**Background**

A small builder of test equipment needs a standing cell in which a six-axis robot arm checks moulded car parts. An operator puts a part into a holder, reads its label with a hand barcode reader and shuts the guard. The arm then touches the part with a probe, and the cell compares the heights with their limits. Several kinds of part pass through one cell in a day.

**Goals**

- The arm carries 3 kg and reaches 580 mm to its wrist centre.
- Measured heights repeat within 0.05 mm, and the cell can check its own probe.
- The part holder is exchanged without tools.
- The loading opening is at least 800 mm wide and 500 mm high, over a table 800 to 1,000 mm above the floor.
- The guard opens and shuts by hand with 50 N or less.
- The arm can be taught from outside, with the guard shut.

**Constraints**

- 20 cells a year.
- At most 1,450 mm wide, 1,000 mm deep and 2,300 mm high, also during loading, without the supply cord and hose. At most 400 kg.
- Single-phase 230 V, 16 A. Shop air comes by a 6 mm tube; later tools need air at 5 bar on the arm.
- A dry factory hall, up to 35 °C.
- The guard stays locked until the arm has stopped. ISO 10218-1 and ISO 13857 apply.
- The tool flange follows ISO 9409-1-31.5-4-M5, and the operator's screen has a VESA 100 mount.
- The robot controller is bought: 450 by 440 by 310 mm, 30 kg.

# The design

**Everything inside one footprint**

The parts are light, so reach and floor space size this cell. The arm touches the part from above. I stand it on the table's middle line, 650 mm behind the front, which puts the two probing places 470 to 490 mm from its vertical axis. Hanging it from the roof would free the table, but the shoulder's peak torque of 113 N m would then go into the guard's light posts.

The controller can't stand beside a 1,200 mm table: even on its narrow side it makes 1,200 + 310 = 1,510 mm, against 1,450. So the lower half is a cabinet. Its frame is 50 by 3 mm square steel tube, welded, 1,200 by 800 mm. A frame of bolted profile needs no welding, but its corners hold by friction while the arm keeps reversing its load. The table's pads are tacked while they are screwed to the table, so the frame's distortion isn't pulled into the plate. The table is 20 mm aluminium, which gives the arm's M10 screws two diameters of thread.

Above the table I do use bolted 40 mm slotted profile. Its slots hold the 6 mm polycarbonate panes and also guide the guard door.

**A guard that drops**

Two hinged leaves of 560 mm would swing out to a depth of about 1,400 mm. A rising pane would run into the screen and stop button, which belong at eye level. So the pane slides down 680 mm over the cabinet front, until its top edge is at 845 mm, below the table top at 882. The price is that the cabinet's front door opens only while the guard is up.

The pane weighs 1,110 × 713 × 6 mm × 1.2 g/cm³ = 5.7 kg; with its rib, rail and fittings the door comes to between 7 and 8 kg. Two spring balancers of 3 to 4 kg each carry it. Only polyethylene blocks touch the posts, 7.6 mm thick in an 8 mm slot.

With the door shut, the table's front edge ends 8 mm behind it. Where fittings on the door must pass, the gap grows to 15 and 17 mm. ISO 13857 asks 120 mm of distance behind such slots, so the controller's safety-rated zone ends 120 mm behind the door.

A spring drives the guard lock's bolt, so a power failure leaves the door locked. A relay draws the bolt 0.5 s after it has told the arm to stop. The bolt enters a blind hole on the pane's inner side, out of reach from outside.

**What each axis must hold**

The upper arm is 270 mm long. The forearm's 302 mm and its 70 mm offset make 310, so the reach is 580 mm. The probe's tip lies another 158 mm out, at 738.

Axis 2 is the critical one. Stretched level, 3 kg at the tip asks 3 × 9.81 × 0.738 = 21.7 N m. With the arm's own weight I estimate 57 N m, against the drive's 52 rated and 113 peak. At the probing places the load's share drops to about 14 N m. The wrist is at most 512 mm out there, so the links' 35 N m drop to about 31, which makes 45 in all. With this size 20 drive the arm shouldn't wait at full stretch with full load, and the brief makes no such exception. So before release axis 2 must get the next larger reducer, with turret and upper arm redrawn to make room for it. Its peak must stay limited to 113 N m, to spare the bearing of axis 1. The model still has the size 20 reducer on axis 2, with turret and upper arm drawn for it. Axis 1 lifts no weight and stays with a size 20 reducer; its bearing takes 190 N m of tilt, where I estimate 135.

Axis 3 sees 3 × 9.81 × 0.468 = 13.8 N m from the load, against 31 rated, which leaves 17 for the links beyond it. Axes 4 and 5 see at most 3 × 9.81 × 0.158 = 4.7 N m from a load centred on the flange's axis, against 5.4. On axes 3 to 5 the links' own weight must still be added before release. On axis 6, 3.3 N m allows the full load to sit 110 mm off centre, but at the tip's distance that would ask 5.7 N m of axis 5.

All six reducers are strain wave units, for low play in little room. A 6,000 rpm motor through 120:1 gives 300°/s, of which I use 250.

The upper arm is a fork. On one side the reducer carries it, on the other a 70 by 90 mm ball bearing on a hollow journal. A single-sided arm would save a casting but lose that second support and the way for cables through the journal. Motors 1, 2, 4 and 6 sit in line with their reducers. At the elbow, reducer and motor in line would be 36 + 90 = 126 mm long in a gap of 102. They would reach right through the far journal and fill the middle of the elbow, where the leads run. So motor 3 lies in the fork's cross tube and drives by a 1:1 belt. Axis 5 is laid out likewise.

**Leads through turning joints**

One lead for each motor, a user lead and an air tube run inside the arm. At axes 1 and 4 they roll in printed channels; at axes 2, 3 and 5 they pass through the hollow journals. Combs hold them on both sides of the rolling loops. The probe's lead is a coiled cord outside, so that axis 6 keeps its ±400°. The encoders' battery sits on its own hatch at the rear of the base. With the cable hood off, it comes out with two screws.

**Holder and reference**

The nest is acetal, which spares the parts. It drops on one 8 mm and one 10 mm pin, so it can't go on backwards. A quarter-turn clamp presses it down with 31 N/mm × 4.5 mm = 140 N. Beside it stands a polished stainless ring, whose top is the probe's reference.

**Making twenty a year**

The arm's hollow links are sand castings in A356: a pattern pays at this volume, where a die wouldn't. They need draft, walls of 4 mm or more and stock on the milled faces. Motor flanges and journals are turned from 6061. Forearm, elbow and wrist covers are printed in PA12, without tools. Cabinet panels are 1.5 mm steel, cut and folded into trays, each with its own earth wire.

**Building and opening it**

The frame is welded and coated, then filled with floor, electric plate and controller. The table closes it. The arm grows from its base upward, and the harness is drawn in link by link. Posts and panes follow. The door is let down its slots before the front rails close them; header, balancers and roof come last. For service, the electric plate faces the front door and the controller the side door.

**Against the brief**

- Payload and reach: 580 mm met. 3 kg is met at the probing places but missed as a steady hold at full stretch, by about a tenth on axis 2, until that has its larger reducer.
- Repeat within 0.05 mm: not shown. The reference ring provides the probe check, but the 115 mm of acetal under the part grows 0.013 mm a degree, so 4 degrees use up the limit. The seats need steel pillars from the nest base, which aren't in the model yet; then the repeat is to be tested.
- Holder without tools: met, by a quarter turn of the clamp's lever.
- Opening: met, 939 mm wide beside the scanner's holder and 582 high under the door switches. Table at 882 mm: met.
- Door force: to be tested, after the balancers are set.
- Guard locked until the arm has stopped: the relay is there for it; its delay is to be tested.
- Teaching from outside: met; pendant, socket and mode key are on the right side.
- Size: met, about 1,295 mm wide over balancer and pendant, 908 deep from stop button to cable gland, and 2,080 high.
- Mass: estimated at 300 kg, to be weighed.
- Mains supply: met, 1,200 W or 5.2 A of the 16.
- Air at 5 bar on the arm: missed under flow, since the regulator in the cabinet is itself set to 5 bar. It must be set higher by the line's drop, still to be measured, and the shop's pressure asked of the buyer.
- Heat: the fan's 55 m³/h carries off about 18 W for each degree of rise; the rise at 35 °C has to be worked out from the controller's losses and checked against its permitted temperature, both of which its maker must give, and then tested.
- Flange (four M5 on 31.5 mm), screen mount (100 mm) and room for the controller: met. Both safety standards: to be assessed on the first cell, with stopping times measured.

Two weak spots remain. Axes 4 to 6 have only software limits. An overrun would strain their leads, so axes 4 and 5 need fixed stops, and axis 6 a safety-rated limit. The elbow housing is a difficult casting to feed, so I want the first one cut open.

design.py (build123d, millimetres) builds the pieces and their assembly, and ends with product, the parts list, where each made piece names the folder of its shop programs. Its other words: bodies: what moves as one, the first standing still; joins: how the copies of a body hold; joints: a tree, each at 0 in the pose drawn; stops: copies that meet at the end of a range; couples: gears, screws, belts and cables; cables: drawn only; order: each copy with the way it comes from, and how far; show: about six seconds of the product at work; yearly: how many are made in a year; spec: the ratings, loads, sizes and flows of such a product; drives: what moves each axis; tools: tool points with their payload. Part 1 of 6:

FILE: design.py
"""Enclosed test cell with a six-axis arm (3 kg, 580 mm), a sliding guard door and a control cabinet."""

import math
from collections import namedtuple
from functools import cache

from build123d import *


# ================================================================ Threads, holes and shared features

PITCH = {2.5: 0.45, 3: 0.5, 4: 0.7, 5: 0.8, 6: 1, 8: 1.25, 10: 1.5, 12: 1.75, 16: 1.5}
CORE = {2.5: 2.05, 3: 2.5, 4: 3.3, 5: 4.2, 6: 5, 8: 6.8, 10: 8.5, 12: 10.2, 16: 14.5}
CLEAR = {2.5: 2.9, 3: 3.4, 4: 4.5, 5: 5.5, 6: 6.6, 8: 9, 10: 11}
KEY = {2.5: 2, 3: 2.5, 4: 3, 5: 4, 6: 5, 8: 6, 10: 8}
CAP_HEAD = {2.5: 4.5, 3: 5.5, 4: 7, 5: 8.5, 6: 10, 8: 13, 10: 16}
SUNK_HEAD = 2.24  # head of an ISO 10642 screw, in diameters
DRILL_POINT = 118
TAP_RUN_OUT = 2.5  # pitches of core hole under a thread
REAM_STOCK, REAM_RUN_OUT = 0.15, 0.6
LEAD_IN = 0.5
STOCK = 2.5  # on cast faces that are milled
WEDGE = 4.5  # the same where the face lies along the pull and needs draft

# A machined feature. kind: hole, tap, sink, ream, pocket, groove, seat (bored to H7), flats, notch or face. Each mouth is a
# plane whose z points out of the metal. d: a diameter, or (length, width, corner radius) of a pocket, or (radius, width, start, sweep) of a groove,
# or (diameter, across flats) of a hole with two flats, or (diameter, width, height over all) of a hole with a key notch.
Cut = namedtuple("Cut", "kind mouths d depth", defaults=(0, 0))
LOW = (Align.CENTER, Align.CENTER, Align.MIN)
HIGH = (Align.CENTER, Align.CENTER, Align.MAX)
SIDES = (-1, 1)


def at(way, level, spots=((0, 0),)):
    """Planes that look along way ("+X" to "-Z") at that level, through spots given in the two other coordinates."""
    k, sign = "XYZ".index(way[1]), int(way[0] + "1")
    normal = [sign * (i == k) for i in range(3)]
    return [Plane((*s[:k], level, *s[k:]), x_dir=(0, 1, 0) if k == 0 else (1, 0, 0), z_dir=normal) for s in spots]


def grid(us, vs):
    return [(u, v) for u in us for v in vs]


def shifted(spots, by):
    return [(u + by[0], v + by[1]) for u, v in spots]


def both(size, middle=0):
    return (middle - size, middle + size)


def polar(r, angle):
    return (r * math.cos(math.radians(angle)), r * math.sin(math.radians(angle)))


def circle(n, pcd, start=0):
    return [polar(pcd / 2, start + 360 * k / n) for k in range(n)]


def on(planes, spots=((0, 0),), lift=0):
    """Planes parallel to the given ones, through spots in their own coordinates."""
    return [Plane(p.from_local_coords((u, v, lift)), x_dir=p.x_dir, z_dir=p.z_dir) for p in planes for u, v in spots]


def back(planes, depth=0):
    """The same places seen from the other side, so much further in."""
    return [Plane(p.origin - p.z_dir * depth, x_dir=p.x_dir, z_dir=-p.z_dir) for p in planes]


def clear(mouths, m, depth):
    return Cut("hole", mouths, CLEAR[m], depth + 0.5)


def sunk(mouths, m, depth):
    return [clear(mouths, m, depth), Cut("sink", mouths, SUNK_HEAD * m + 0.1)]


def tapped(mouths, m, reach):
    """Threads for a screw that goes in so far, or through a wall of that thickness."""
    return Cut("tap", mouths, m, math.ceil(2 * (reach + 2 * PITCH[m])) / 2)


def zero_mark(way, level, spot):
    """A dimple; the two on either side of a joint line up when its axis is at zero"""
    return Cut("hole", on(at(way, level, [spot]), lift=0.5), 2, 1.5)


def outline(points, plane=Plane.XY):
    """A closed sketch through (u, v) or (u, v, corner radius)."""
    with BuildSketch(plane) as sketch:
        Polygon(*[p[:2] for p in points], align=None)
        for u, v, radius in (p for p in points if len(p) > 2):
            fillet(sketch.vertices().sort_by_distance((u, v, 0))[0], radius)
    return sketch.sketch


def oblong(us, vs, radius=0):
    corners = [(us[0], vs[0]), (us[1], vs[0]), (us[1], vs[1]), (us[0], vs[1])]
    return [(*c, radius) for c in corners] if radius else corners


def rounded(length, width, radius, plane):
    with BuildSketch(plane) as sketch:
        RectangleRounded(length, width, radius)
    return sketch.sketch


def arc_slot(radius, width, start, sweep):
    with BuildSketch() as sketch:
        with BuildLine(mode=Mode.PRIVATE):
            middle = CenterArc((0, 0), radius, start, sweep)
        SlotArc(middle, width)
    return sketch.sketch


def spin(profile, plane=Plane.XY, mode=Mode.ADD):
    """Revolves a profile of (radius, height) about the plane's z."""
    upright = Plane(plane.origin, x_dir=plane.x_dir, z_dir=-plane.y_dir)
    revolve(outline(profile, upright), Axis(plane.origin, plane.z_dir), mode=mode)


def block(xs, ys, zs, mode=Mode.ADD):
    with Locations((min(xs), min(ys), min(zs))):
        Box(*(abs(b - a) for a, b in (xs, ys, zs)), align=Align.MIN, mode=mode)


def post(planes, d, height, mode=Mode.ADD):
    with Locations(*planes):
        Cylinder(d / 2, abs(height), align=LOW if height > 0 else HIGH, mode=mode)


def boss(planes, d, height, draft=3, mode=Mode.ADD):
    """A drafted boss whose top, d across, lies on the plane."""
    with Locations(*planes):
        Cone(d / 2 + height * math.tan(math.radians(draft)), d / 2, height, align=HIGH, mode=mode)


@cache
def cutter(kind, d, depth):
    """The room that one feature takes, under a mouth at z = 0."""
    def drilled(size, deep):
        return [(size / 2, -deep), (0, -deep - size / 2 / math.tan(math.radians(DRILL_POINT / 2)))]

    with BuildPart() as room:
        if kind == "groove":
            extrude(arc_slot(*d), amount=-depth)
        elif kind == "flats":
            Cylinder(d[0] / 2, depth, align=HIGH)
            block(both(d[1] / 2), both(d[0]), (0, -depth), Mode.INTERSECT)
        elif kind == "notch":
            Cylinder(d[0] / 2, depth, align=HIGH)
            block(both(d[1] / 2), (0, d[2] - d[0] / 2), (0, -depth))
        elif isinstance(d, tuple):
            extrude(rounded(*d, Plane.XY), amount=-depth)
        elif kind == "hole":
            spin([(0, 0), (d / 2, 0), *drilled(d, depth)])
        elif kind == "tap":
            spin([(0, 0), (d / 2, 0), (d / 2, -depth), (CORE[d] / 2, -depth), *drilled(CORE[d], depth + TAP_RUN_OUT * PITCH[d])])
        elif kind == "ream":
            spin([(0, 0), (d / 2, 0), (d / 2, -depth - REAM_RUN_OUT), *drilled(d - REAM_STOCK, depth + REAM_RUN_OUT)])
        elif kind == "sink":
            spin([(0, d / 2), (d / 2, d / 2), (d / 2, 0), (0, -d / 2)])
        elif kind == "seat":
            spin([(0, 0), (d / 2 + LEAD_IN, 0), (d / 2, -LEAD_IN), (d / 2, -depth), (0, -depth)])
        else:
            Cylinder(d / 2, depth, align=HIGH)
    return room.part


def machine(cuts):
    """Takes the machined features out of the part being built."""
    for cut in cuts:
        if cut.kind == "face":
            split(bisect_by=cut.mouths[0], keep=Keep.BOTTOM)
        else:
            with Locations(*cut.mouths):
                add(cutter(cut.kind, cut.d, cut.depth), mode=Mode.SUBTRACT)


def spot_face(floors, d, height):
    """A pocket given by its floor."""
    return Cut("pocket", on(floors, lift=height), d, height)


def folded(path, t, plane):
    """The section of a sheet whose middle follows path round square corners, with an inside radius of t."""
    ways = [(Vector(b) - Vector(a)).normalized() for a, b in zip(path, path[1:])]
    left, right = [], []
    for point, before, after in zip(path, [None, *ways], [*ways, None]):
        shift = sum((Vector(-w.Y, w.X) for w in (before, after) if w is not None), Vector()) * (t / 2)
        turn = 0 if before is None or after is None else round(before.cross(after).Z)
        for side, sign in ((left, 1), (right, -1)):
            corner = Vector(point) + shift * sign
            side.append((corner.X, corner.Y, t if turn == sign else 2 * t) if turn else (corner.X, corner.Y))
    return outline(left + right[::-1], plane)


def threads(mouths, m, depth, male=False, pitch=None):
    """The threads of a bought piece, as product lists them."""
    return [{"male": male, "d": m, "pitch": pitch or PITCH[m], "from": tuple(p.origin), "to": tuple(p.origin - p.z_dir * depth)} for p in mouths]


TOP = at("+Z", 0)

# ================================================================ Standard parts


def hex_socket(z, across, depth):
    with BuildSketch(Plane.XY.offset(z)) as socket:
        RegularPolygon(across / 2, 6, major_radius=False)
    extrude(socket.sketch, amount=-depth, mode=Mode.SUBTRACT)


def make_cap_screw(m, length):
    head, tip = CAP_HEAD[m] / 2, 0.1 * m
    with BuildPart() as screw:
        spin([(0, -length), (m / 2 - tip, -length), (m / 2, tip - length), (m / 2, 0), (head, 0), (head, m - tip), (head - tip, m), (0, m)])
        hex_socket(m, KEY[m], 0.55 * m)
    return screw.part


def make_button_screw(m, length):
    head, high, tip = 0.95 * m, 0.55 * m, 0.1 * m
    with BuildPart() as screw:
        spin([(0, -length), (m / 2 - tip, -length), (m / 2, tip - length), (m / 2, 0), (head, 0), (head, tip), (0.65 * m, high, m / 2), (0, high)])
        hex_socket(high, KEY[m] * 0.8, 0.4 * m)
    return screw.part


def make_safety_screw(m=5, length=14):
    """A button screw with a pin in its socket, which no common key turns."""
    with BuildPart() as screw:
        add(make_button_screw(m, length))
        post(TOP, 0.25 * m, 0.5 * m)
    return screw.part


def make_sunk_screw(m, length):
    head, tip = SUNK_HEAD * m / 2, 0.1 * m
    with BuildPart() as screw:
        spin([(0, -length), (m / 2 - tip, -length), (m / 2, tip - length), (m / 2, m / 2 - head), (head, 0), (0, 0)])
        hex_socket(0, KEY[m] * 0.8, 0.4 * m)
    return screw.part


def make_set_screw(m, length):
    with BuildPart() as screw:
        Cylinder(m / 2, length, align=HIGH)
        chamfer(screw.edges().filter_by(GeomType.CIRCLE), 0.12 * m)
        hex_socket(0, m / 2, m / 2)
    return screw.part


def make_shoulder_screw(m=5, length=10, shoulder=7, shoulder_l=8):
    head, high, tip = 1.1 * m, shoulder_l + 3, 0.1 * m
    with BuildPart() as screw:
        spin([(0, -length), (m / 2 - tip, -length), (m / 2, tip - length), (m / 2, 0), (shoulder / 2, 0), (shoulder / 2, shoulder_l), (head, shoulder_l), (head, high - tip), (head - tip, high), (0, high)])
        hex_socket(high, KEY[m] - 1, 0.5 * m)
    return screw.part


def make_lock_nut(m=5, across=8, high=4.7, collar=1.5):
    with BuildPart() as nut:
        with BuildSketch():
            RegularPolygon(across / 2, 6, major_radius=False)
        extrude(amount=high)
        post(at("+Z", high), across - 0.5, collar)
        post(TOP, m, high + collar, Mode.SUBTRACT)
    return nut.part


RIVET_NUT_HOLE, RIVET_NUT_HEAD, RIVET_NUT_THREAD = 7, 9, (4.3, 9.8)  # M5, countersunk; where its thread starts and ends
CLINCH_HOLE, STUD_D = {3: 4.2, 4: 5.4}, 5


def rivet_nut_holes(mouths, wall):
    return [Cut("hole", mouths, RIVET_NUT_HOLE, wall + 0.5), Cut("sink", mouths, RIVET_NUT_HEAD)]


def make_rivet_nut():
    # as set, but without the collar that folds behind the wall
    r, head, (neck, end) = RIVET_NUT_HOLE / 2, RIVET_NUT_HEAD / 2, RIVET_NUT_THREAD
    with BuildPart() as nut:
        spin([(2.5, -end), (r, -end), (r, r - head), (head, 0), (2.8, 0), (2.8, -neck), (2.5, -neck)])
    return nut.part


def make_clinch_nut(m, body, high):
    with BuildPart() as nut:
        spin([(m / 2, -0.9), (CLINCH_HOLE[m] / 2, -0.9), (CLINCH_HOLE[m] / 2, 0), (body / 2, 0), (body / 2, high), (m / 2, high)])
    return nut.part


def make_earth_stud(length=12):
    with BuildPart() as stud:
        Cylinder(STUD_D / 2, length, align=LOW)
        chamfer(stud.edges().sort_by(Axis.Z)[-1], 0.6)
    return stud.part


def make_dowel(d, length):
    with BuildPart() as pin:
        Cylinder(d / 2, length, align=LOW)
        chamfer(pin.edges().filter_by(GeomType.CIRCLE), 0.1 * d)
    return pin.part


LOCATING_SHANK, LOCATING_HEAD, LOCATING_PLAY, LOCATING_TIGHT = 10, 5.5, 0.02, 0.03


def make_locating_pin(d, diamond=False):
    """Its shank is pressed in below z = 0. A diamond head bears only along y, so it sets the angle and takes up an error in the pins' distance."""
    r, head = (d + LOCATING_TIGHT) / 2, (d - LOCATING_PLAY) / 2
    with BuildPart() as pin:
        spin([(0, 0), (head, 0), (head, LOCATING_HEAD - 1.5), (head - 1, LOCATING_HEAD), (0, LOCATING_HEAD)])
        if diamond:
            extrude(outline([(0.7 * r, 0), (0, 1.4 * r), (-0.7 * r, 0), (0, -1.4 * r)]), amount=LOCATING_HEAD, mode=Mode.INTERSECT)
        spin([(0, -LOCATING_SHANK), (r - LEAD_IN, -LOCATING_SHANK), (r, LEAD_IN - LOCATING_SHANK), (r, 0), (0, 0)])
    return pin.part


def make_ring(bore, outside, width):
    """A bearing ring, a damper sleeve or a spacer."""
    with BuildPart() as ring:
        Cylinder(outside / 2, width, align=LOW)
        Cylinder(bore / 2, width, align=LOW, mode=Mode.SUBTRACT)
        chamfer(ring.edges().filter_by(GeomType.CIRCLE), 0.3)
    return ring.part


def make_bearing_ring(size, outer):
    bore, outside, width = size
    race = (bore + outside) / 2
    return make_ring(race + 0.1, outside, width) if outer else make_ring(bore, race, width)


def make_o_ring(bore, cord=1.5):
    with BuildPart() as ring:
        Torus((bore + cord) / 2, cord / 2)
    return ring.part


def make_shaft_seal(shaft, outside, width):
    r, rim = shaft / 2, outside / 2
    with BuildPart() as seal:
        spin([(r, 0), (rim, 0), (rim, width), (rim - 1.2, width), (rim - 1.2, 1.2), (r + 1.2, 1.2), (r + 1.2, width - 1), (r, width - 1)])
    return seal.part


def make_rubber_pad(d, height):
    with BuildPart() as pad:
        Cone(0.42 * d, d / 2, height, align=HIGH)
    return pad.part


# Connectors, glands and switches that a back nut holds in a wall; the wall's face is z = 0.
Fitting = namedtuple("Fitting", "m pitch head head_high tail bore", defaults=(0,))
FITTINGS = {"Power socket": Fitting(36, 1.5, 42, 30, 18), "Signal socket": Fitting(23, 1, 27, 24, 16), "User socket": Fitting(16, 1.5, 20, 18, 14),
            "Air socket": Fitting(12, 1, 15, 9, 12, 4.2), "Reset button": Fitting(12, 1, 16, 5, 18),
            "User connector": Fitting(16, 1.5, 20, 7, 10), "Main switch": Fitting(22, 1, 60, 32, 55), "Mains gland": Fitting(20, 1.5, 26, 24, 9, 9.2), "Air inlet": Fitting(14, 1, 18, 10, 18, 6.2),
            "Lock body": Fitting(19, 1, 28, 4, 20), "Pendant socket": Fitting(23, 1, 27, 24, 16), "Mode switch": Fitting(22, 1, 30, 14, 45)}
BACK_NUT_T, FITTING_PLAY = 3.5, 0.3
LOCK_FLATS, SWITCH_KEY = 16, (3.2, 24.1)  # what keeps a lock and a rotary switch from turning; the notch is to IEC 60947-5-1


def fitting_hole(name, mouths, wall):
    d = FITTINGS[name].m + FITTING_PLAY
    if name == "Lock body":
        return Cut("flats", mouths, (d, LOCK_FLATS + FITTING_PLAY), wall)
    if name.endswith("switch"):
        return Cut("notch", mouths, (d, *SWITCH_KEY), wall)
    return Cut("hole", mouths, d, wall)


def make_panel_fitting(name):
    m, _, head, high, tail, bore = FITTINGS[name]
    with BuildPart() as fitting:
        spin([(bore / 2, -tail), (m / 2, -tail), (m / 2, 0), (head / 2, 0), (head / 2, high / 3), (0.42 * head, high / 3), (0.42 * head, high, 1), (bore / 2, high)])
        if name.endswith("switch"):
            block(both((SWITCH_KEY[0] - FITTING_PLAY) / 2), (0, SWITCH_KEY[1] - m / 2 - FITTING_PLAY), (0, -1.2))
        if name == "Mode switch":
            block(both(1.5), both(10), (high, high + 22))  # key
    return fitting.part


def make_back_nut(m):
    with BuildPart() as nut:
        with BuildSketch():
            RegularPolygon(m / 2 + 2, 6, major_radius=False)
            Circle(m / 2, mode=Mode.SUBTRACT)
        extrude(amount=BACK_NUT_T)
    return nut.part

# ================================================================ The arm's bought drives

# AC servo motors with a 24 V spring brake and a multi-turn absolute encoder; the flange face is z = 0.
Motor = namedtuple("Motor", "watts torque square corner flange pcd m spigot shaft shaft_l flat_from stator brake brake_l encoder encoder_l grams")
MOTOR_200 = Motor(200, 0.64, 60, 78, 6, 70, 4, 50, 14, 28, 11, 50, 46, 24, 36, 16, (560, 250, 230, 60))
MOTOR_50 = Motor(50, 0.16, 40, 53, 5, 46, 3, 30, 8, 21, 9, 44, 37, 24, 34, 16, (230, 80, 150, 40))
MOTOR_30 = Motor(30, 0.095, 28, 38, 4, 33, 2.5, 22, 6, 19, 9, 42, 26, 24, 25, 16, (120, 40, 70, 20))
SPIGOT_HIGH, SHAFT_FLAT, RUNNING_GAP = 2, 1, 0.1
SET_SCREW = {14: (4, 5), 8: (3, 4), 6: (3, 4)}  # thread and length, by the shaft
POWER_PLUG, ENCODER_PLUG, PLUG_HIGH = (10, 8), (5, 8), 8  # two keyed in-line plugs on the back: phases with brake, and encoder

# Strain wave units with a crossed roller output bearing; the back is z = 0 and the output looks up.
# Size 20 has a bearing of the 50 x 80 x 13 class, good for 190 N m of tilt: the whole arm stands on one, and asks 135 N m at the shoulder's peak torque.
Gear = namedtuple("Gear", "size ratio torque brim brim_t pcd n m body body_l out length out_pcd out_n out_m out_t pilot o_ring pin pin_angle grams")
GEAR_20 = Gear(20, 120, 52, 100, 9, 91, 8, 4, 80, 31, 64, 36, 48, 8, 5, 12, 50, 60, (4, 10), 22.5, (780, 380, 90))
GEAR_17 = Gear(17, 100, 31, 79, 8, 71, 6, 4, 63, 32, 48, 36, 36, 6, 5, 12, 42, 0, (4, 10), 30, (440, 190, 80))
GEAR_14 = Gear(14, 50, 7, 70, 7, 63, 6, 3, 54, 20, 38, 23, 22, 6, 3, 9, 34, 40, (3, 8), 30, (260, 90, 40))
GEAR_11 = Gear(11, 50, 3.5, 58, 6, 50, 6, 3, 43, 19, 36, 22, 29, 4, 3, 9, 26, 32, (3, 8), 22.5, (150, 70, 20))
CUP_WALL, GENERATOR_FROM = 0.6, 3
O_RING_GROOVE = (2.2, 1.15)
# A unit with an input shaft comes closed: its m6 dowel is pressed into the link, to a depth stop, and slips into the output short of the hole's floor
DOWEL_TIGHT, DOWEL_PLAY, DOWEL_END_ROOM = 0.02, 0.02, 0.5

# A coaxial drive: motor, motor flange and reducer, which go into a bore of the link as one unit.
Drive = namedtuple("Drive", "motor gear flange_t spigot seal")
DRIVE_20 = Drive(MOTOR_200, GEAR_20, 8, 82, (14, 24, 5))
DRIVE_14 = Drive(MOTOR_50, GEAR_14, 6, 55, (8, 16, 4))
DRIVE_11 = Drive(MOTOR_30, GEAR_11, 6, 40, (6, 14, 4))
DRIVE_SPIGOT_L, SLIP = 3, 0.04  # a slip fit's clearance comes off the spigot

# Belt stages, HTD 3M, 1:1
# A pulley's bore has a flat that drives it; the step where that flat starts stops on the shaft's, and the set screw is in a hub outside the belt.
Belt = namedtuple("Belt", "teeth centres width hub shaft flat_from flat_angle")
BELT_3 = Belt(30, 165, 9, 5.5, 14, 6.5, 0)
BELT_5 = Belt(20, 105, 6, 4.5, 8, 1.5, -90)
BELT_PITCH, BELT_CORD, BELT_BACK, PULLEY_FLANGE, PULLEY_GAP = 3, 0.38, 1.2, 1, 0.5


def motor_holes(motor):
    return circle(4, motor.pcd, 45)


def brim_holes(gear):
    return circle(gear.n, gear.pcd, 180 / gear.n)


def output_holes(gear):
    return circle(gear.out_n, gear.out_pcd)


def output_pin(gear):
    """The dowel that clocks a link on the output."""
    return [polar(gear.out_pcd / 2, gear.pin_angle)]


def pulley_length(belt):
    return belt.hub + belt.width + 1 + 2 * PULLEY_FLANGE


def pulley_radius(belt):
    return belt.teeth * BELT_PITCH / (2 * math.pi) - BELT_CORD


def shaft_flat(d, z0, z1, mode=Mode.SUBTRACT):
    block((d / 2 - SHAFT_FLAT, d / 2 + 0.5), both(0.35 * d), (z0, z1), mode)


def set_screw_seat(shaft, z):
    """The top of a set screw whose tip bears on the shaft's flat."""
    return at("+X", shaft / 2 - SHAFT_FLAT + SET_SCREW[shaft][1], [(0, z)])


def pulley_screw(belt):
    return set_screw_seat(belt.shaft, pulley_length(belt) - belt.hub / 2)


def generator_screw(drive):
    shaft = drive.motor.shaft
    return set_screw_seat(shaft, motor_face(drive) + drive.motor.shaft_l - LEAD_IN - SET_SCREW[shaft][0] / 2)


def make_motor_stator(motor):
    with BuildPart() as stator:
        with BuildSketch():
            Rectangle(motor.square, motor.square)
            Circle(motor.corner / 2, mode=Mode.INTERSECT)
        extrude(amount=-motor.stator)
        post(TOP, motor.spigot, SPIGOT_HIGH)
        post(at("+Z", -motor.flange, motor_holes(motor)), CAP_HEAD[motor.m] + 2.5, -motor.stator, Mode.SUBTRACT)  # flutes for the screws
        post(at("+Z", 0, motor_holes(motor)), CLEAR[motor.m], -motor.flange, Mode.SUBTRACT)
        post(at("+Z", -8), motor.square / 2 + 1, 14 - motor.stator, Mode.SUBTRACT)
        post(at("+Z", SPIGOT_HIGH), motor.shaft + RUNNING_GAP, -motor.stator - SPIGOT_HIGH, Mode.SUBTRACT)
    return stator.part


def make_motor_rotor(motor):
    r, magnets, tail = motor.shaft / 2, motor.square / 4, motor.stator + motor.brake_l + 4
    with BuildPart() as rotor:
        spin([(0, -tail), (r, -tail), (r, 6.1 - motor.stator), (magnets, 6.1 - motor.stator), (magnets, -8.1), (r, -8.1), (r, motor.shaft_l - LEAD_IN), (r - LEAD_IN, motor.shaft_l), (0, motor.shaft_l)])
        post(at("+Z", -motor.stator - 3), motor.brake - 8, -3)  # friction disc
        shaft_flat(motor.shaft, motor.flat_from, motor.shaft_l)
    return rotor.part


def make_motor_brake(motor):
    with BuildPart() as brake:
        post(at("+Z", -motor.stator), motor.brake, -motor.brake_l)
        post(at("+Z", -motor.stator - 2.9), motor.brake - 6, -3.2, Mode.SUBTRACT)
        post(at("+Z", -motor.stator), motor.shaft + 1, -motor.brake_l, Mode.SUBTRACT)
    return brake.part


def motor_tail(motor):
    return motor.stator + motor.brake_l + motor.encoder_l


def make_motor_encoder(motor):
    front = at("+Z", -motor.stator - motor.brake_l)
    with BuildPart() as encoder:
        post(front, motor.encoder, -motor.encoder_l)
        fillet(encoder.edges().sort_by(Axis.Z)[0], 2)
        post(front, motor.shaft + 1, -5, Mode.SUBTRACT)
        for (wide, thick), x in ((POWER_PLUG, -3), (ENCODER_PLUG, 5.5)):
            block(both(wide / 2, x), both(thick / 2), (-motor_tail(motor), -motor_tail(motor) - PLUG_HIGH))
    return encoder.part


def make_reducer_housing(gear, shaft=0):
    """Circular spline and the bearing's outer ring; with a shaft, the back is closed."""
    bore, ring = gear.pilot / 2, gear.out / 2 + RUNNING_GAP
    with BuildPart() as housing:
        spin([(bore, 0), (gear.brim / 2, 0), (gear.brim / 2, gear.brim_t), (gear.body / 2, gear.brim_t), (gear.body / 2, gear.body_l - LEAD_IN), (gear.body / 2 - LEAD_IN, gear.body_l),
              (ring, gear.body_l), (ring, gear.length - gear.out_t - RUNNING_GAP), (bore, gear.length - gear.out_t - RUNNING_GAP)])
        post(at("+Z", 0, brim_holes(gear)), CLEAR[gear.m], gear.brim_t, Mode.SUBTRACT)
        if shaft:
            post(TOP, gear.pilot, GENERATOR_FROM - RUNNING_GAP)
            post(TOP, shaft + RUNNING_GAP, GENERATOR_FROM, Mode.SUBTRACT)
        else:
            r, (wide, deep) = gear.o_ring / 2 - 0.2, O_RING_GROOVE
            spin([(r, 0), (r + wide, 0), (r + wide, deep), (r, deep)], mode=Mode.SUBTRACT)
    return housing.part


def make_reducer_output(gear, pin_play=0):
    """Flexspline cup and the bearing's inner ring."""
    cup, floor = gear.pilot / 2 - RUNNING_GAP, gear.length - gear.out_t
    with BuildPart() as output:
        spin([(0, floor), (cup - CUP_WALL, floor), (cup - CUP_WALL, GENERATOR_FROM), (cup, GENERATOR_FROM), (cup, floor), (gear.out / 2, floor),
              (gear.out / 2, gear.length - LEAD_IN), (gear.out / 2 - LEAD_IN, gear.length), (0, gear.length)])
        post(at("+Z", gear.length, output_holes(gear)), gear.out_m, 1 - gear.out_t, Mode.SUBTRACT)
        post(at("+Z", gear.length, output_pin(gear)), gear.pin[0] + pin_play, -gear.pin[1] / 2, Mode.SUBTRACT)
    return output.part


def generator_disc(gear, width):
    post(at("+Z", GENERATOR_FROM), gear.pilot - 2 * CUP_WALL - 3 * RUNNING_GAP, width)


def make_hub_generator(drive):
    """A wave generator with a hub for the motor's shaft."""
    seat, shaft = generator_screw(drive), drive.motor.shaft
    (m, screw_l), (r, _, z) = SET_SCREW[shaft], seat[0].origin
    with BuildPart() as generator:
        generator_disc(drive.gear, z - m / 2 - 0.5 - GENERATOR_FROM)
        post(at("+Z", GENERATOR_FROM), 2 * r + 1, z + m / 2 + 1.5 - GENERATOR_FROM)
        post(TOP, shaft, drive.gear.length, Mode.SUBTRACT)
        post(on(seat, lift=1), m, -screw_l - SHAFT_FLAT - 1, Mode.SUBTRACT)
    return generator.part


def make_shaft_generator(gear, belt):
    """A wave generator with the shaft for a pulley."""
    end = -PULLEY_GAP - pulley_length(belt)
    with BuildPart() as generator:
        generator_disc(gear, gear.brim_t)
        post(at("+Z", GENERATOR_FROM), belt.shaft, end - GENERATOR_FROM)
        shaft_flat(belt.shaft, end, -PULLEY_GAP - belt.flat_from)
    return generator.part


def make_pulley(belt):
    r, length = pulley_radius(belt), pulley_length(belt)
    with BuildPart() as pulley:
        with BuildSketch():
            Circle(r)
            with PolarLocations(r - 0.3, belt.teeth):
                Circle(0.95, mode=Mode.SUBTRACT)
        extrude(amount=length - belt.hub)
        post(TOP + at("+Z", length - belt.hub - PULLEY_FLANGE), 2 * r + 4, PULLEY_FLANGE)
        post(at("+Z", length), belt.shaft + 8, -belt.hub)
        post(TOP, belt.shaft, length, Mode.SUBTRACT)
        shaft_flat(belt.shaft, belt.flat_from, length, Mode.ADD)
        m, screw_l = SET_SCREW[belt.shaft]
        post(on(pulley_screw(belt), lift=-screw_l - SHAFT_FLAT), m, r, Mode.SUBTRACT)
    return pulley.part


def make_belt(belt):
    # drawn without its teeth
    with BuildPart() as band:
        with BuildSketch():
            SlotCenterToCenter(belt.centres, 2 * (pulley_radius(belt) + BELT_BACK))
            SlotCenterToCenter(belt.centres, 2 * pulley_radius(belt), mode=Mode.SUBTRACT)
        extrude(amount=belt.width)
    return band.part


def motor_face(drive):
    return -drive.flange_t - DRIVE_SPIGOT_L


def motor_flange_profile(drive):
    """The reducer's back lies on z = 0."""
    (shaft, seal, seal_w), face, c = drive.seal, motor_face(drive), LEAD_IN
    spigot, pilot, recess, brim = (drive.spigot - SLIP) / 2, (drive.gear.pilot - SLIP) / 2, (drive.motor.spigot + SLIP) / 2, drive.gear.brim / 2
    floor = face + SPIGOT_HIGH + 0.5
    return [(recess + c, face), (spigot - c, face), (spigot, face + c), (spigot, -drive.flange_t), (brim, -drive.flange_t), (brim, 0), (pilot, 0), (pilot, SPIGOT_HIGH - c), (pilot - c, SPIGOT_HIGH),
            (shaft / 2 + 1.5, SPIGOT_HIGH), (shaft / 2 + 1.5, floor + seal_w), (seal / 2, floor + seal_w), (seal / 2, floor + c), (seal / 2 + c, floor), (recess, floor), (recess, face + c)]


def motor_flange_cuts(drive):
    return [tapped(back(at("+Z", motor_face(drive), motor_holes(drive.motor))), drive.motor.m, drive.motor.flange),
            clear(at("-Z", -drive.flange_t, brim_holes(drive.gear)), drive.gear.m, drive.flange_t)]


def turned(profile, cuts=()):
    with BuildPart() as part:
        spin(profile)
        machine(cuts)
    return part.part


def make_large_motor_flange():
    return turned(motor_flange_profile(DRIVE_20), motor_flange_cuts(DRIVE_20))


def make_roll_motor_flange():
    return turned(motor_flange_profile(DRIVE_14), motor_flange_cuts(DRIVE_14))


def make_wrist_motor_flange():
    return turned(motor_flange_profile(DRIVE_11), motor_flange_cuts(DRIVE_11))


# ================================================================ The arm
# Each link is drawn with all axes at zero: x forward, y along axes 2, 3 and 5, z up.

SHOULDER_Z, UPPER_ARM_L, ELBOW_OFFSET, FOREARM_L, FLANGE_X = 290, 270, 70, 302, 72
RECESS = 2  # depth of the pilot that centres a link on a reducer's output


def drive_seat_cuts(drive, seat, depth, reach):
    """The bore and threads under a coaxial drive; seat is the plane of the reducer's back."""
    floor = on(seat, lift=-drive.flange_t)
    return [Cut("seat", floor, drive.spigot, depth), tapped(on(floor, brim_holes(drive.gear)), drive.gear.m, reach)]


def output_screws(gear, seat, wall):
    """Head seats of the screws that hold a link, wall thick, on a reducer's output."""
    return on(seat, output_holes(gear), gear.length + wall)


def pin_hole(gear, seat, depth, tight=0):
    """In a link, for the dowel of its reducer's output."""
    return Cut("ream", back(on(seat, output_pin(gear), gear.length)), gear.pin[0] - tight, depth)


def cast(outer, cores, cuts):
    with BuildPart() as casting:
        add(outer)
        for core in cores:
            add(core, mode=Mode.SUBTRACT)
        machine(cuts)
    return casting.part


# ---------------------------------------------------------------- Base
FOOT, FOOT_T, FOOT_R, FOOT_BOLTS = 180, 17, 14, 150
COLUMN_R, COLUMN_TOP_R, COLUMN_H = 92.5, 89, 170
BOX_L, BOX_HALF, BOX_TOP_HALF, BOX_H, BOX_WALL = 180, 65, 62, 146, 6
WEB_Z, WEB_T, PEDESTAL_R, WINDOW_X = 44, 7, 51, -60
SEAT_1 = at("+Z", 140)
# Stop of axis 1: a hardened pin in the swing plate meets a polyurethane sleeve on a second pin, which stands in a lug of the base
STOP_R, STOP_Z, STOP_LUG, STOP_PIN_D, STOP_PIN_L, STOP_SLEEVE = 72, 152, (28, 22), 12, 36, (22, 16)
BASE_BOLTS = at("+Z", FOOT_T - 2, grid(both(FOOT_BOLTS / 2), both(FOOT_BOLTS / 2)))
BASE_PINS, PIN_SLOT = grid([58], both(80)), (6.05, 8, 3)  # one in a hole and one in a slot
PLATE_SCREWS = grid(both(52), (12, 134))
DAMPER_1 = at("+Z", STOP_Z, [(-STOP_R, 0)])
TROUGH_Z, TROUGH_SCREWS = WEB_Z + WEB_T, [polar(68, a) for a in (270, 0, 90)]
PRINT_L = 24  # core prints
BOX_SECTION = [(-BOX_HALF, -STOCK), (BOX_HALF, -STOCK), (BOX_TOP_HALF, BOX_H, 12), (-BOX_TOP_HALF, BOX_H, 12)]
BASE_CUTS = [Cut("face", at("-Z", 0)), Cut("face", at("+Z", COLUMN_H)), Cut("face", at("-X", -BOX_L)),
             spot_face(on(SEAT_1, lift=-DRIVE_20.flange_t), 2 * PEDESTAL_R + 6, 4), *drive_seat_cuts(DRIVE_20, SEAT_1, 47, 8),
             Cut("ream", DAMPER_1, STOP_PIN_D, STOP_LUG[1] + 1), tapped(at("-Z", WEB_Z, TROUGH_SCREWS), 4, WEB_T), zero_mark("+X", COLUMN_TOP_R, (0, COLUMN_H - 5)),
             spot_face(BASE_BOLTS, 19, 3), clear(back(BASE_BOLTS, FOOT_T - 2), 10, FOOT_T),
             Cut("ream", at("-Z", 0, BASE_PINS[:1]), 6, 10), Cut("pocket", at("-Z", 0, BASE_PINS[1:]), PIN_SLOT, 9), tapped(at("-X", -BOX_L, PLATE_SCREWS), 4, 8)]


@cache
def base_outer():
    with BuildPart() as base:
        extrude(rounded(FOOT, FOOT, FOOT_R, Plane.XY.offset(-STOCK)), amount=FOOT_T + STOCK, taper=2)
        fillet(base.edges().group_by(Axis.Z)[-1], 2)
        spin([(0, -STOCK), (COLUMN_R, -STOCK), (COLUMN_TOP_R, COLUMN_H + STOCK), (0, COLUMN_H + STOCK)])
        extrude(outline(BOX_SECTION, Plane.YZ), amount=-BOX_L - STOCK)
    return base.part


@cache
def base_core():
    room, bore, top = COLUMN_R - 7.5, DRIVE_20.spigot / 2 - 2, SEAT_1[0].origin.Z - DRIVE_20.flange_t + STOCK
    half, corner, roof = BOX_TOP_HALF - BOX_WALL + 1, 19, BOX_H - BOX_WALL
    with BuildPart() as core:
        spin([(0, -PRINT_L), (room - 2, -PRINT_L), (room, -STOCK), (room, WEB_Z, 6), (bore + 4, WEB_Z, 3), (bore + 4, top - 40), (bore, top - 20), (bore, top), (PEDESTAL_R, top), (PEDESTAL_R + 0.5, TROUGH_Z, 3),
              (room, TROUGH_Z, 3), (room - 1.5, COLUMN_H + STOCK), (room - 3, COLUMN_H + PRINT_L), (0, COLUMN_H + PRINT_L)])
        side = [(half - corner, BOX_WALL, 6), (half, BOX_WALL + corner, 6), (half, roof - corner, 6), (half - corner, roof, 6)]
        extrude(outline(side + [(-y, z, r) for y, z, r in side[::-1]], Plane.YZ.offset(WINDOW_X)), amount=-BOX_L - STOCK - WINDOW_X)
        extrude(outline(oblong((-COLUMN_R, 10 - STOP_R), both(STOP_LUG[0] / 2), 5), Plane.XY.offset(STOP_Z)), amount=-STOP_LUG[1], mode=Mode.SUBTRACT)
    return core.part


def make_base():
    return cast(base_outer(), [base_core()], BASE_CUTS)


# ---------------------------------------------------------------- Connector plate and encoder board
CONNECTOR_T = 3
POWER_SOCKET, SIGNAL_SOCKET, USER_SOCKET, AIR_INLET = (-29, 40), (13, 50), (42, 38), (16, 20)
BOARD_L, BOARD_W, BOARD_T, BOARD_Z, STANDOFF_L = 90, 50, 1.6, 94, 20
BOARD_HOLES = grid(both(40), both(20))
BOARD_PLUGS = {**{f"encoder {n}": (13.5 * (n - 3.5), -11) for n in range(1, 7)}, "controller": (-10, 17), "battery": (22, 18)}
STANDOFFS = [(y, BOARD_Z + z) for y, z in BOARD_HOLES]
CONNECTOR_FACE = -BOX_L - CONNECTOR_T
SOCKETS = [("Power socket", POWER_SOCKET), ("Signal socket", SIGNAL_SOCKET), ("User socket", USER_SOCKET), ("Air socket", AIR_INLET)]
# The battery sticks on a hatch and comes out with it, on a lead with 100 of slack, while plate and harness stay put; it is changed with the controller on.
BATTERY, BATTERY_PLUG, HATCH, HATCH_WINDOW = (30, 52, 16), 8, (72, 56, 4), (64, 34, 3)
HATCH_SCREWS = grid([0], both(23, BOARD_Z))
HATCH_SEAT = at("-X", CONNECTOR_FACE, [(0, BOARD_Z)])[0]
CONNECTOR_PLATE_CUTS = [*(fitting_hole(name, at("-X", CONNECTOR_FACE, [spot]), CONNECTOR_T) for name, spot in SOCKETS), clear(at("-X", CONNECTOR_FACE, PLATE_SCREWS), 4, CONNECTOR_T),
                        clear(at("-X", CONNECTOR_FACE, STANDOFFS), 3, CONNECTOR_T), Cut("hole", at("-X", CONNECTOR_FACE, HATCH_SCREWS), CLINCH_HOLE[3], CONNECTOR_T)]
HATCH_CUTS = [clear(at("-X", CONNECTOR_FACE - CONNECTOR_T, HATCH_SCREWS), 3, CONNECTOR_T)]


def make_connector_plate():
    with BuildPart() as plate:
        extrude(rounded(2 * BOX_TOP_HALF, BOX_H - 2, 11, at("-X", -BOX_L, [(0, BOX_H / 2)])[0]), amount=CONNECTOR_T)
        extrude(rounded(*HATCH_WINDOW, HATCH_SEAT), amount=-CONNECTOR_T, mode=Mode.SUBTRACT)
        machine(CONNECTOR_PLATE_CUTS)
    return plate.part


def make_battery_hatch():
    with BuildPart() as hatch:
        extrude(rounded(*HATCH, HATCH_SEAT), amount=CONNECTOR_T)
        machine(HATCH_CUTS)
    return hatch.part


def make_encoder_board():
    with BuildPart() as board:
        Box(BOARD_L, BOARD_W, BOARD_T, align=LOW)
        post(at("+Z", 0, BOARD_HOLES), 3.2, BOARD_T, Mode.SUBTRACT)
    return board.part


def make_standoff():
    with BuildPart() as standoff:
        with BuildSketch():
            RegularPolygon(2.75, 6, major_radius=False)
            Circle(1.5, mode=Mode.SUBTRACT)
        extrude(amount=STANDOFF_L)
    return standoff.part


def make_battery_pack():
    with BuildPart() as pack:
        Box(*BATTERY, align=LOW)
        fillet(pack.edges().filter_by(Axis.Y).group_by(Axis.Z)[-1], 7)
        block(both(5), (-BATTERY[1] / 2, -BATTERY[1] / 2 - BATTERY_PLUG), (4, 11))  # keyed plug
    return pack.part


# ---------------------------------------------------------------- Swing plate and turret
SWING_R, SWING_Z, SWING_RIM_Z, SWING_TOP, TURRET_Z, TURRET_FOOT_R = 108, 172, 189, 200, 196, 81
NECK_R, NECK_Z, BARREL_R, BARREL_Y = 42, 213, 58, (-57, 63)
OUTPUT_1 = SEAT_1[0].origin.Z + GEAR_20.length
HUB_1 = 14  # wall under the output screws
HARNESS_SLOT = (44, 18, 247, 46)  # radius, width, start and sweep
SWING_COMB_SCREWS = [polar(52, 270 + a) for a in both(44)]
TURRET_SCREWS = at("+Z", TURRET_Z + 6.5, [polar(72, a) for a in (-18, 18, 162, 198)])
TURRET_PINS = circle(2, 144, 90)  # one in a hole and one in a slot of the foot
STOP_PIN = at("-Z", SWING_Z, [(STOP_R, 0)])
DAMPERS_2, PAD_2, PAD_2_STUD = at("+Z", 185, grid(both(93), [0])), (20, 15), 10  # stops of axis 2, which the upper arm's cross tube meets
SWING_PROFILE = [(6, OUTPUT_1), ((GEAR_20.out + SLIP) / 2, OUTPUT_1), ((GEAR_20.out + SLIP) / 2, SWING_Z + LEAD_IN), (GEAR_20.out / 2 + LEAD_IN, SWING_Z), (SWING_R - 1, SWING_Z), (SWING_R, SWING_Z + 1),
                 (SWING_R, SWING_RIM_Z + 2, 6), (TURRET_FOOT_R + 3, SWING_TOP), (TURRET_FOOT_R + 1.5, SWING_TOP), (TURRET_FOOT_R + 1.5, TURRET_Z), (30, TURRET_Z), (30, OUTPUT_1 + HUB_1), (6, OUTPUT_1 + HUB_1)]
SWING_CUTS = [clear(output_screws(GEAR_20, SEAT_1, HUB_1), 5, HUB_1), pin_hole(GEAR_20, SEAT_1, 6), Cut("groove", at("+Z", TURRET_Z), HARNESS_SLOT, TURRET_Z - SWING_Z + 0.5),
              tapped(on(TURRET_SCREWS, lift=-6.5), 6, 13.5), Cut("ream", at("+Z", TURRET_Z, TURRET_PINS), 6, 7), Cut("ream", back(STOP_PIN, TURRET_Z - SWING_Z), STOP_PIN_D, TURRET_Z - SWING_Z + 1),
              spot_face(DAMPERS_2, PAD_2[0] + 6, PAD_2[1]), tapped(DAMPERS_2, 6, DAMPERS_2[0].origin.Z - SWING_Z), tapped(at("-Z", SWING_Z, SWING_COMB_SCREWS), 3, 6), zero_mark("+X", SWING_R, (0, SWING_Z + 5))]


def make_swing_plate():
    return turned(SWING_PROFILE, SWING_CUTS)


def make_shoulder_damper():
    (d, high), stud = PAD_2, PAD_2_STUD
    with BuildPart() as damper:
        spin([(0, -stud), (3, -stud), (3, 0), (d / 2, 0), (d / 2, high, 2), (0, high)])
    return damper.part


CHEEK_IN = (65, 51)  # inner faces of the upper arm at shoulder and elbow
SEAT_2_Y = CHEEK_IN[0] + RECESS - GEAR_20.length
SEAT_2 = at("+Y", SEAT_2_Y, [(0, SHOULDER_Z)])
JOURNAL_2 = at("-Y", BARREL_Y[0], [(0, SHOULDER_Z)])
JOURNAL_FLANGE, JOURNAL_T, JOURNAL_BORE, JOURNAL_HOLES = 100, 6, 64, circle(6, 91, 30)
PIVOT_BEARING, WRIST_BEARING, BEARING_GAP = (70, 90, 10), (30, 42, 7), 2  # 6814 and 6806
WRIST_TIGHT, JOURNAL_TIGHT = 0.015, 0.01  # interference of an N7 seat and of the k5 journals


def journal_seat_cuts(face, depth):
    return [Cut("seat", face, DRIVE_20.spigot, depth), tapped(on(face, JOURNAL_HOLES), 3, 6)]


TURRET_CUTS = [Cut("face", at("-Z", TURRET_Z)), spot_face(at("+Y", BARREL_Y[1], [(0, SHOULDER_Z)]) + JOURNAL_2, 2 * BARREL_R + 4, WEDGE + 0.5),
               spot_face(on(SEAT_2, lift=-DRIVE_20.flange_t), GEAR_20.brim + 2, BARREL_Y[1] - SEAT_2_Y + DRIVE_20.flange_t), *drive_seat_cuts(DRIVE_20, SEAT_2, 14, 8), *journal_seat_cuts(JOURNAL_2, 14),
               clear(back(TURRET_SCREWS, 6.5), 6, 12), spot_face(TURRET_SCREWS, 13, 5), Cut("ream", at("-Z", TURRET_Z, TURRET_PINS[:1]), 6, 11), Cut("pocket", at("-Z", TURRET_Z, TURRET_PINS[1:]), PIN_SLOT, 11),
               zero_mark("+X", BARREL_R, (BARREL_Y[1] - 9, SHOULDER_Z))]
BARREL_AXIS = at("+Y", 0, [(0, SHOULDER_Z)])[0]


@cache
def turret_outer():
    near, far = BARREL_Y
    with BuildPart() as turret:
        spin([(0, TURRET_Z - WEDGE), (TURRET_FOOT_R, TURRET_Z - WEDGE), (TURRET_FOOT_R, SWING_TOP + 2, 2), (NECK_R, NECK_Z, 14), (NECK_R + 2, SHOULDER_Z - 25), (0, SHOULDER_Z - 25)])
        spin([(0, near - WEDGE), (BARREL_R - 2, near - WEDGE), (BARREL_R, near + 8, 40), (BARREL_R, far - 8, 40), (BARREL_R - 2, far + WEDGE), (0, far + WEDGE)], BARREL_AXIS)
        fillet(turret.edges().filter_by(GeomType.BSPLINE), 4)
    return turret.part


@cache
def turret_core():
    (near, far), bore, room, floor = BARREL_Y, DRIVE_20.spigot / 2 - 2, BARREL_R - 7, SEAT_2_Y - DRIVE_20.flange_t
    with BuildPart() as core:
        spin([(0, TURRET_Z - PRINT_L), (56, TURRET_Z - PRINT_L), (56, SWING_TOP + 1, 3), (NECK_R - 6, NECK_Z - 6, 16), (NECK_R - 6, SHOULDER_Z - 20), (0, SHOULDER_Z - 20)])
        post(on([BARREL_AXIS], lift=floor - 13), 2 * BARREL_R, BARREL_R, Mode.SUBTRACT)  # wall under the reducer
        spin([(0, near - PRINT_L), (bore, near - PRINT_L), (bore, near + 12), (room, near + 12, 4), (room, floor - 12, 4), (bore, floor - 12), (bore, floor + STOCK), (room - 2.5, floor + STOCK, 2),
              (room - 2.5, far + PRINT_L), (0, far + PRINT_L)], BARREL_AXIS)
    return core.part


def make_turret():
    return cast(turret_outer(), [turret_core()], TURRET_CUTS)


JOURNAL_END, PIVOT_JOURNAL_R = JOURNAL_T + BEARING_GAP + PIVOT_BEARING[2], (PIVOT_BEARING[0] + JOURNAL_TIGHT) / 2
JOURNAL_PROFILE = [(JOURNAL_BORE / 2 + 3, -4), (DRIVE_20.spigot / 2 - LEAD_IN, -4), ((DRIVE_20.spigot - SLIP) / 2, LEAD_IN - 4), ((DRIVE_20.spigot - SLIP) / 2, 0), (JOURNAL_FLANGE / 2, 0), (JOURNAL_FLANGE / 2, JOURNAL_T),
                   (PIVOT_BEARING[0] / 2 + 2.5, JOURNAL_T), (PIVOT_BEARING[0] / 2 + 2.5, JOURNAL_T + BEARING_GAP), (PIVOT_JOURNAL_R, JOURNAL_T + BEARING_GAP), (PIVOT_JOURNAL_R, JOURNAL_END),
                   (PIVOT_BEARING[0] / 2 - LEAD_IN, JOURNAL_END + LEAD_IN), (JOURNAL_BORE / 2 + 1, JOURNAL_END + LEAD_IN), (JOURNAL_BORE / 2, JOURNAL_END - LEAD_IN), (JOURNAL_BORE / 2, -1)]
JOURNAL_CUTS = sunk(at("+Z", JOURNAL_T, JOURNAL_HOLES), 3, JOURNAL_T)


def make_pivot_journal():
    return turned(JOURNAL_PROFILE, JOURNAL_CUTS)


# ---------------------------------------------------------------- Upper arm, arm plate and their covers
CHEEK_R, WAIST_R, CHEEK_SEAM, CHEEK_WALL = (64, 54), 1000, 78, 5
CHEEK_FLOOR, CHEEK_STEP = (73, 57), (60, 70)

COVER_CROWN, COVER_WALL = (100, 90), 4
CROWN = [(0, 0), (0.3, 0.6), (0.56, 2), (0.78, 4.6), (0.92, 8.4), (1, 14)]  # share of a cover's height, and how far its edge has drawn in
COVER_SCREWS = [*grid(both(48), [-28]), *grid(both(45), [165]), (0, UPPER_ARM_L + 47.5)]
COVER_SCREW_Y = CHEEK_SEAM + 3.5
TUBE_Z, TUBE, TUBE_ROOM, TUBE_END = UPPER_ARM_L - BELT_3.centres, (92, 76, 14), (66, 67, 10), -49
TUBE_DRAFT = 1.1
TUBE_SCREWS = grid(both(39.5), both(18, TUBE_Z))
MOTOR_3, MOTOR_PLATE_3, PLATE_3_HOLES = at("+Y", 62, [(0, TUBE_Z)]), (92, 62, 6, 4), grid(both(40.5), both(12))
HUB_2, HUB_3, TUBE_BOSS_Y = 7, 8, 62  # two walls under screw heads, and how far out the heads of the cross tube's screws sit
SEAT_2_ARM = at("+Y", SEAT_2_Y)
SEAT_3 = at("-Y", 66, [(0, UPPER_ARM_L)])
BRIM_3 = back(SEAT_3, -GEAR_17.brim_t)
# Stop of axis 3: a lug cast on the cheek runs in a groove of the elbow housing, with a polyurethane damper in each end
STOP_3_R, STOP_3_ANGLE, LUG_3, DAMPER_3 = 43, 70, (9, 15, 8), (13, 9)
GROOVE_3 = (STOP_3_R, DAMPER_3[0], -20.5, 221)
BELT_SLIDE = 2  # each way, in the motor plates' slots


def limb_outline(radii, length, inset, plane, waist=0):
    """Two round ends, on the plane's origin and length along its y, joined by a waist of that radius or by straight lines."""
    a, b = radii[0] - inset, radii[1] - inset
    if waist:
        far, near = radii[0] + waist, radii[1] + waist
        v = (far**2 - near**2 + length**2) / (2 * length)
        centre = Vector(math.sqrt(far**2 - v**2), v)
        low, high = centre * (a / far), Vector(0, length) + (centre - Vector(0, length)) * (b / near)
    else:
        way = Vector(math.sqrt(1 - ((a - b) / length) ** 2), (a - b) / length)
        low, high = way * a, Vector(0, length) + way * b
    with BuildSketch(plane) as sketch:
        with BuildLine():
            ThreePointArc((-low.X, low.Y), (0, -a), low)
            RadiusArc(low, high, waist + inset) if waist else Line(low, high)
            ThreePointArc(high, (0, length + b), (-high.X, high.Y))
            RadiusArc((-high.X, high.Y), (-low.X, low.Y), waist + inset) if waist else Line((-high.X, high.Y), (-low.X, low.Y))
        make_face()
    return sketch.sketch


def cheek_outline(y, inset, rise=0):
    """At y over the shoulder, and rise further out over the elbow."""
    return limb_outline(CHEEK_R, UPPER_ARM_L, inset, Plane((0, y, 0), x_dir=(-1, 0, 0), z_dir=(0, UPPER_ARM_L, -rise)), WAIST_R)


def step_below(levels, shift):
    """All that lies inboard of a face which steps in between shoulder and elbow."""
    ends = (-CHEEK_R[0] - 5, UPPER_ARM_L + CHEEK_R[1] + 5)
    return outline([(levels[0], ends[0]), (levels[0], CHEEK_STEP[0] + shift, 5), (levels[1], CHEEK_STEP[1] + shift, 5), (levels[1], ends[1]), (0, ends[1]), (0, ends[0])], Plane.YZ)


@cache
def cheek():
    with BuildPart() as solid:
        loft([cheek_outline(CHEEK_SEAM + STOCK, 0), cheek_outline(CHEEK_IN[1] - 1, 0.8)])
        extrude(step_below(CHEEK_IN, 0), amount=CHEEK_R[0] + 5, both=True, mode=Mode.SUBTRACT)
    return solid.part


@cache
def cheek_hollow():
    top = CHEEK_SEAM + STOCK
    with BuildPart() as hollow:
        loft([cheek_outline(top + 1, CHEEK_WALL), cheek_outline(CHEEK_FLOOR[1] - 1, CHEEK_WALL + 0.9)])
        extrude(step_below(CHEEK_FLOOR, 4), amount=CHEEK_R[0], both=True, mode=Mode.SUBTRACT)
        boss(at("+Y", top + 2, COVER_SCREWS), 10, 30, mode=Mode.SUBTRACT)
    return hollow.part


def drafted(section, plane, length, angle, mode=Mode.ADD):
    """A rounded rectangle on the plane, widening over length behind it."""
    grow = length * math.tan(math.radians(angle))
    loft([rounded(*section, plane), rounded(section[0] + 2 * grow, section[1] + 2 * grow, section[2] + grow, plane.offset(-length))], mode=mode)


TUBE_MOUTH = at("-Y", TUBE_END - STOCK, [(0, TUBE_Z)])[0]


def cross_tube(mode):
    drafted(TUBE, TUBE_MOUTH, MOTOR_3[0].origin.Y + 2 - TUBE_END + STOCK, TUBE_DRAFT, mode)


@cache
def upper_arm_outer():
    with BuildPart() as arm:
        add(cheek())
        cross_tube(Mode.ADD)
        (across, along, high), (x, z) = LUG_3, polar(STOP_3_R, -STOP_3_ANGLE)
        drafted((across, along, 3), Plane((x, CHEEK_IN[1] - high, UPPER_ARM_L + z), x_dir=(x, 0, z), z_dir=(0, -1, 0)), high + 1, 3)
    return arm.part


@cache
def upper_arm_core():
    with BuildPart() as core:
        add(cheek_hollow())
        cross_tube(Mode.SUBTRACT)
        boss(at("+Y", CHEEK_IN[0] + RECESS + HUB_2 + 2), GEAR_20.out, 4, mode=Mode.SUBTRACT)
        boss(on(BRIM_3, lift=2), GEAR_17.brim, 4, mode=Mode.SUBTRACT)
        drafted(TUBE_ROOM, TUBE_MOUTH.offset(1), CHEEK_SEAM - TUBE_END, TUBE_DRAFT)
    return core.part


UPPER_ARM_CUTS = [Cut("face", at("+Y", CHEEK_SEAM)), Cut("face", at("-Y", TUBE_END)),
                  spot_face(on(SEAT_2_ARM, lift=GEAR_20.length + HUB_2), GEAR_20.out + 2, 3), clear(output_screws(GEAR_20, SEAT_2_ARM, HUB_2), 5, HUB_2 + RECESS), Cut("seat", at("-Y", CHEEK_IN[0]), GEAR_20.out + SLIP, RECESS),
                  pin_hole(GEAR_20, SEAT_2_ARM, HUB_2 + 1), zero_mark("+X", CHEEK_R[0] - 0.5, (CHEEK_IN[0] + 4, 0)), zero_mark("+X", CHEEK_R[1] - 0.5, (CHEEK_IN[1] + 4, UPPER_ARM_L)),
                  spot_face(BRIM_3, GEAR_17.brim + 2, 3), Cut("seat", BRIM_3, GEAR_17.body, 8), tapped(on(BRIM_3, brim_holes(GEAR_17)), 4, 7),
                  spot_face(MOTOR_3, (MOTOR_PLATE_3[0] + 1, MOTOR_PLATE_3[1] + 2 * BELT_SLIDE + 1, 6), CHEEK_SEAM - MOTOR_3[0].origin.Y), tapped(on(MOTOR_3, PLATE_3_HOLES), 4, 8),
                  tapped(at("+Y", CHEEK_SEAM, COVER_SCREWS), 4, 6.5), tapped(at("-Y", TUBE_END, TUBE_SCREWS), 5, 12)]


def make_upper_arm():
    return cast(upper_arm_outer(), [upper_arm_core()], UPPER_ARM_CUTS)


BEARING_SEATS = at("+Y", -CHEEK_IN[0]) + at("+Y", -CHEEK_IN[1], [(0, UPPER_ARM_L)])
BEARING_LIP, BEARING_FLOAT = 3, 0.3  # the reducers alone locate the arm along its axes
# The arm plate slips on cold: its shoulder seat locates it, and its elbow seat clocks it with play for the error in the centres. Retaining compound fills both.
SEAT_PLAY = (0.03, 0.25)
ARM_COMBS, ARM_COMB_HOLES = at("-Y", -CHEEK_SEAM, grid([0], (68, 185))), grid(both(26), [0])


def tube_pad(mode):
    drafted(TUBE, at("+Y", TUBE_END + 2, [(0, TUBE_Z + 2)])[0], 8, 5, mode)


@cache
def arm_plate_outer():
    with BuildPart() as plate:
        add(mirror(cheek(), Plane.XZ, mode=Mode.PRIVATE))
        tube_pad(Mode.ADD)
    return plate.part


@cache
def arm_plate_core():
    high = PIVOT_BEARING[2] + BEARING_LIP + STOCK
    with BuildPart() as core:
        add(mirror(cheek_hollow(), Plane.XZ, mode=Mode.PRIVATE))
        for seat, d in zip(BEARING_SEATS, (100, 102)):
            boss(back([seat], high), d, high - 4, 2, Mode.SUBTRACT)
            boss(on([seat], lift=PRINT_L / 2), PIVOT_BEARING[1] - 13, high + PRINT_L / 2 + 0.5)
        boss(at("-Y", -TUBE_BOSS_Y - 2, TUBE_SCREWS), 13, 9, mode=Mode.SUBTRACT)
        boss(on(ARM_COMBS, ARM_COMB_HOLES, STOCK + 2), 10, 28, mode=Mode.SUBTRACT)
        drafted((45, 43, 12), at("+Y", TUBE_END + PRINT_L / 2, [(0, TUBE_Z)])[0], 24, 3)  # window for the lead of motor 3
    return core.part


ARM_PLATE_CUTS = [Cut("face", at("-Y", -CHEEK_SEAM)), Cut("face", at("+Y", TUBE_END)),
                  *(Cut("seat", [seat], PIVOT_BEARING[1] + play, PIVOT_BEARING[2] + BEARING_FLOAT) for seat, play in zip(BEARING_SEATS, SEAT_PLAY)),
                  spot_face(at("-Y", -TUBE_BOSS_Y, TUBE_SCREWS), 11, 3), clear(at("+Y", TUBE_END, TUBE_SCREWS), 5, TUBE_BOSS_Y + TUBE_END),
                  tapped(at("-Y", -CHEEK_SEAM, COVER_SCREWS) + on(ARM_COMBS, ARM_COMB_HOLES), 4, 6.5)]


def make_arm_plate():
    return cast(arm_plate_outer(), [arm_plate_core()], ARM_PLATE_CUTS)


def cheek_dome(wall):
    low, (first, last) = CHEEK_SEAM - STOCK - bool(wall), (y - wall for y in COVER_CROWN)
    loft([cheek_outline(low + share * (first - low), inset + wall, share * (last - first)) for share, inset in CROWN])


@cache
def arm_cover_outer():
    with BuildPart() as cover:
        cheek_dome(0)
    return cover.part


@cache
def arm_cover_core():
    with BuildPart() as core:
        cheek_dome(COVER_WALL)
        boss(at("-Y", CHEEK_SEAM - STOCK - 2, COVER_SCREWS), 13, 30, mode=Mode.SUBTRACT)
    return core.part


ARM_COVER_CUTS = [Cut("face", at("-Y", CHEEK_SEAM)), clear(at("-Y", CHEEK_SEAM, COVER_SCREWS), 4, COVER_SCREW_Y - CHEEK_SEAM),
                  spot_face(at("+Y", COVER_SCREW_Y, COVER_SCREWS), 8, COVER_CROWN[0] + 1 - COVER_SCREW_Y)]


def make_arm_cover():
    return cast(arm_cover_outer(), [arm_cover_core()], ARM_COVER_CUTS)


def motor_plate_cuts(motor, t):
    return [Cut("hole", at("+Z", t), motor.spigot + 0.5, t), tapped(at("+Z", t, motor_holes(motor)), motor.m, t)]


def motor_plate(size, motor, holes, slot_angle):
    *shape, t = size
    with BuildPart() as plate:
        with BuildSketch():
            RectangleRounded(*shape)
            with Locations(*holes):
                SlotCenterToCenter(2 * BELT_SLIDE, CLEAR[motor.m], rotation=slot_angle, mode=Mode.SUBTRACT)
        extrude(amount=t)
        machine(motor_plate_cuts(motor, t))
    return plate.part


def make_elbow_motor_plate():
    return motor_plate(MOTOR_PLATE_3, MOTOR_200, PLATE_3_HOLES, 90)


# ---------------------------------------------------------------- Elbow housing and its cover
ELBOW_R, ELBOW_Y, ELBOW_REAR, ELBOW_FRONT, ELBOW_WALL = 52, (-43, 49), -60, 96, 4.5
# x, half width, bottom, top, fullness (2 is round)
ELBOW_ROWS = [(ELBOW_REAR - WEDGE, 47, 30, 126, 3.6), (-32, 48, 16, 127, 3.6), (0, 48.3, 9, 126, 3.4), (33, 50, 12, 123.5, 2.8), (66, 50, 18, 121, 2.2), (ELBOW_FRONT + WEDGE, 50, 20, 120, 2)]
# The cover's tail stays clear of the cross tube while the damper of axis 3 is squeezed
ELBOW_COVER_ROWS = [(ELBOW_REAR, 47.1, 28, 126.2, 3.6), (-72, 46.2, 33.5, 125.5, 3.6), (-84, 44.5, 40, 124, 3.5), (-90, 41.5, 46.5, 121.5, 3.4), (-94, 37, 53, 117, 3.2), (-96, 31, 59, 111, 3)]
ELBOW_COVER_SCREWS, PRINT_WALL, PRINT_FLOOR = grid(both(32), (47, 112)), 2.5, 4
SEAT_4 = at("+X", ELBOW_FRONT - GEAR_14.length, [(0, ELBOW_OFFSET)])
PEDESTAL_4 = (12, 29, 71)  # its rear end, the end of its ribs, its diameter
SIDE_RIB, TOP_RIB, LOOP_ROOM = 10, 14, 92  # the ribs' thickness, and the bore that the core leaves round the pedestal
ROLL_LOOP_R = (PEDESTAL_4[2] + LOOP_ROOM) / 4
LINER_HOLES = grid(both(ROLL_LOOP_R), [ELBOW_OFFSET])
ROLL_COMB_HOLES = grid(both(8), [0])
ELBOW_COMB = [Plane((PEDESTAL_4[0], 0, ELBOW_OFFSET - 30.5), x_dir=(0, -1, 0), z_dir=(-1, 0, 0))]
SEAT_3_ELBOW = at("-Y", SEAT_3[0].origin.Y)
OUTPUT_3 = SEAT_3[0].origin.Y - GEAR_17.length
JOURNAL_3 = at("-Y", ELBOW_Y[0])
LIFTING_EYE = at("+Z", 123, [(21, 0)])
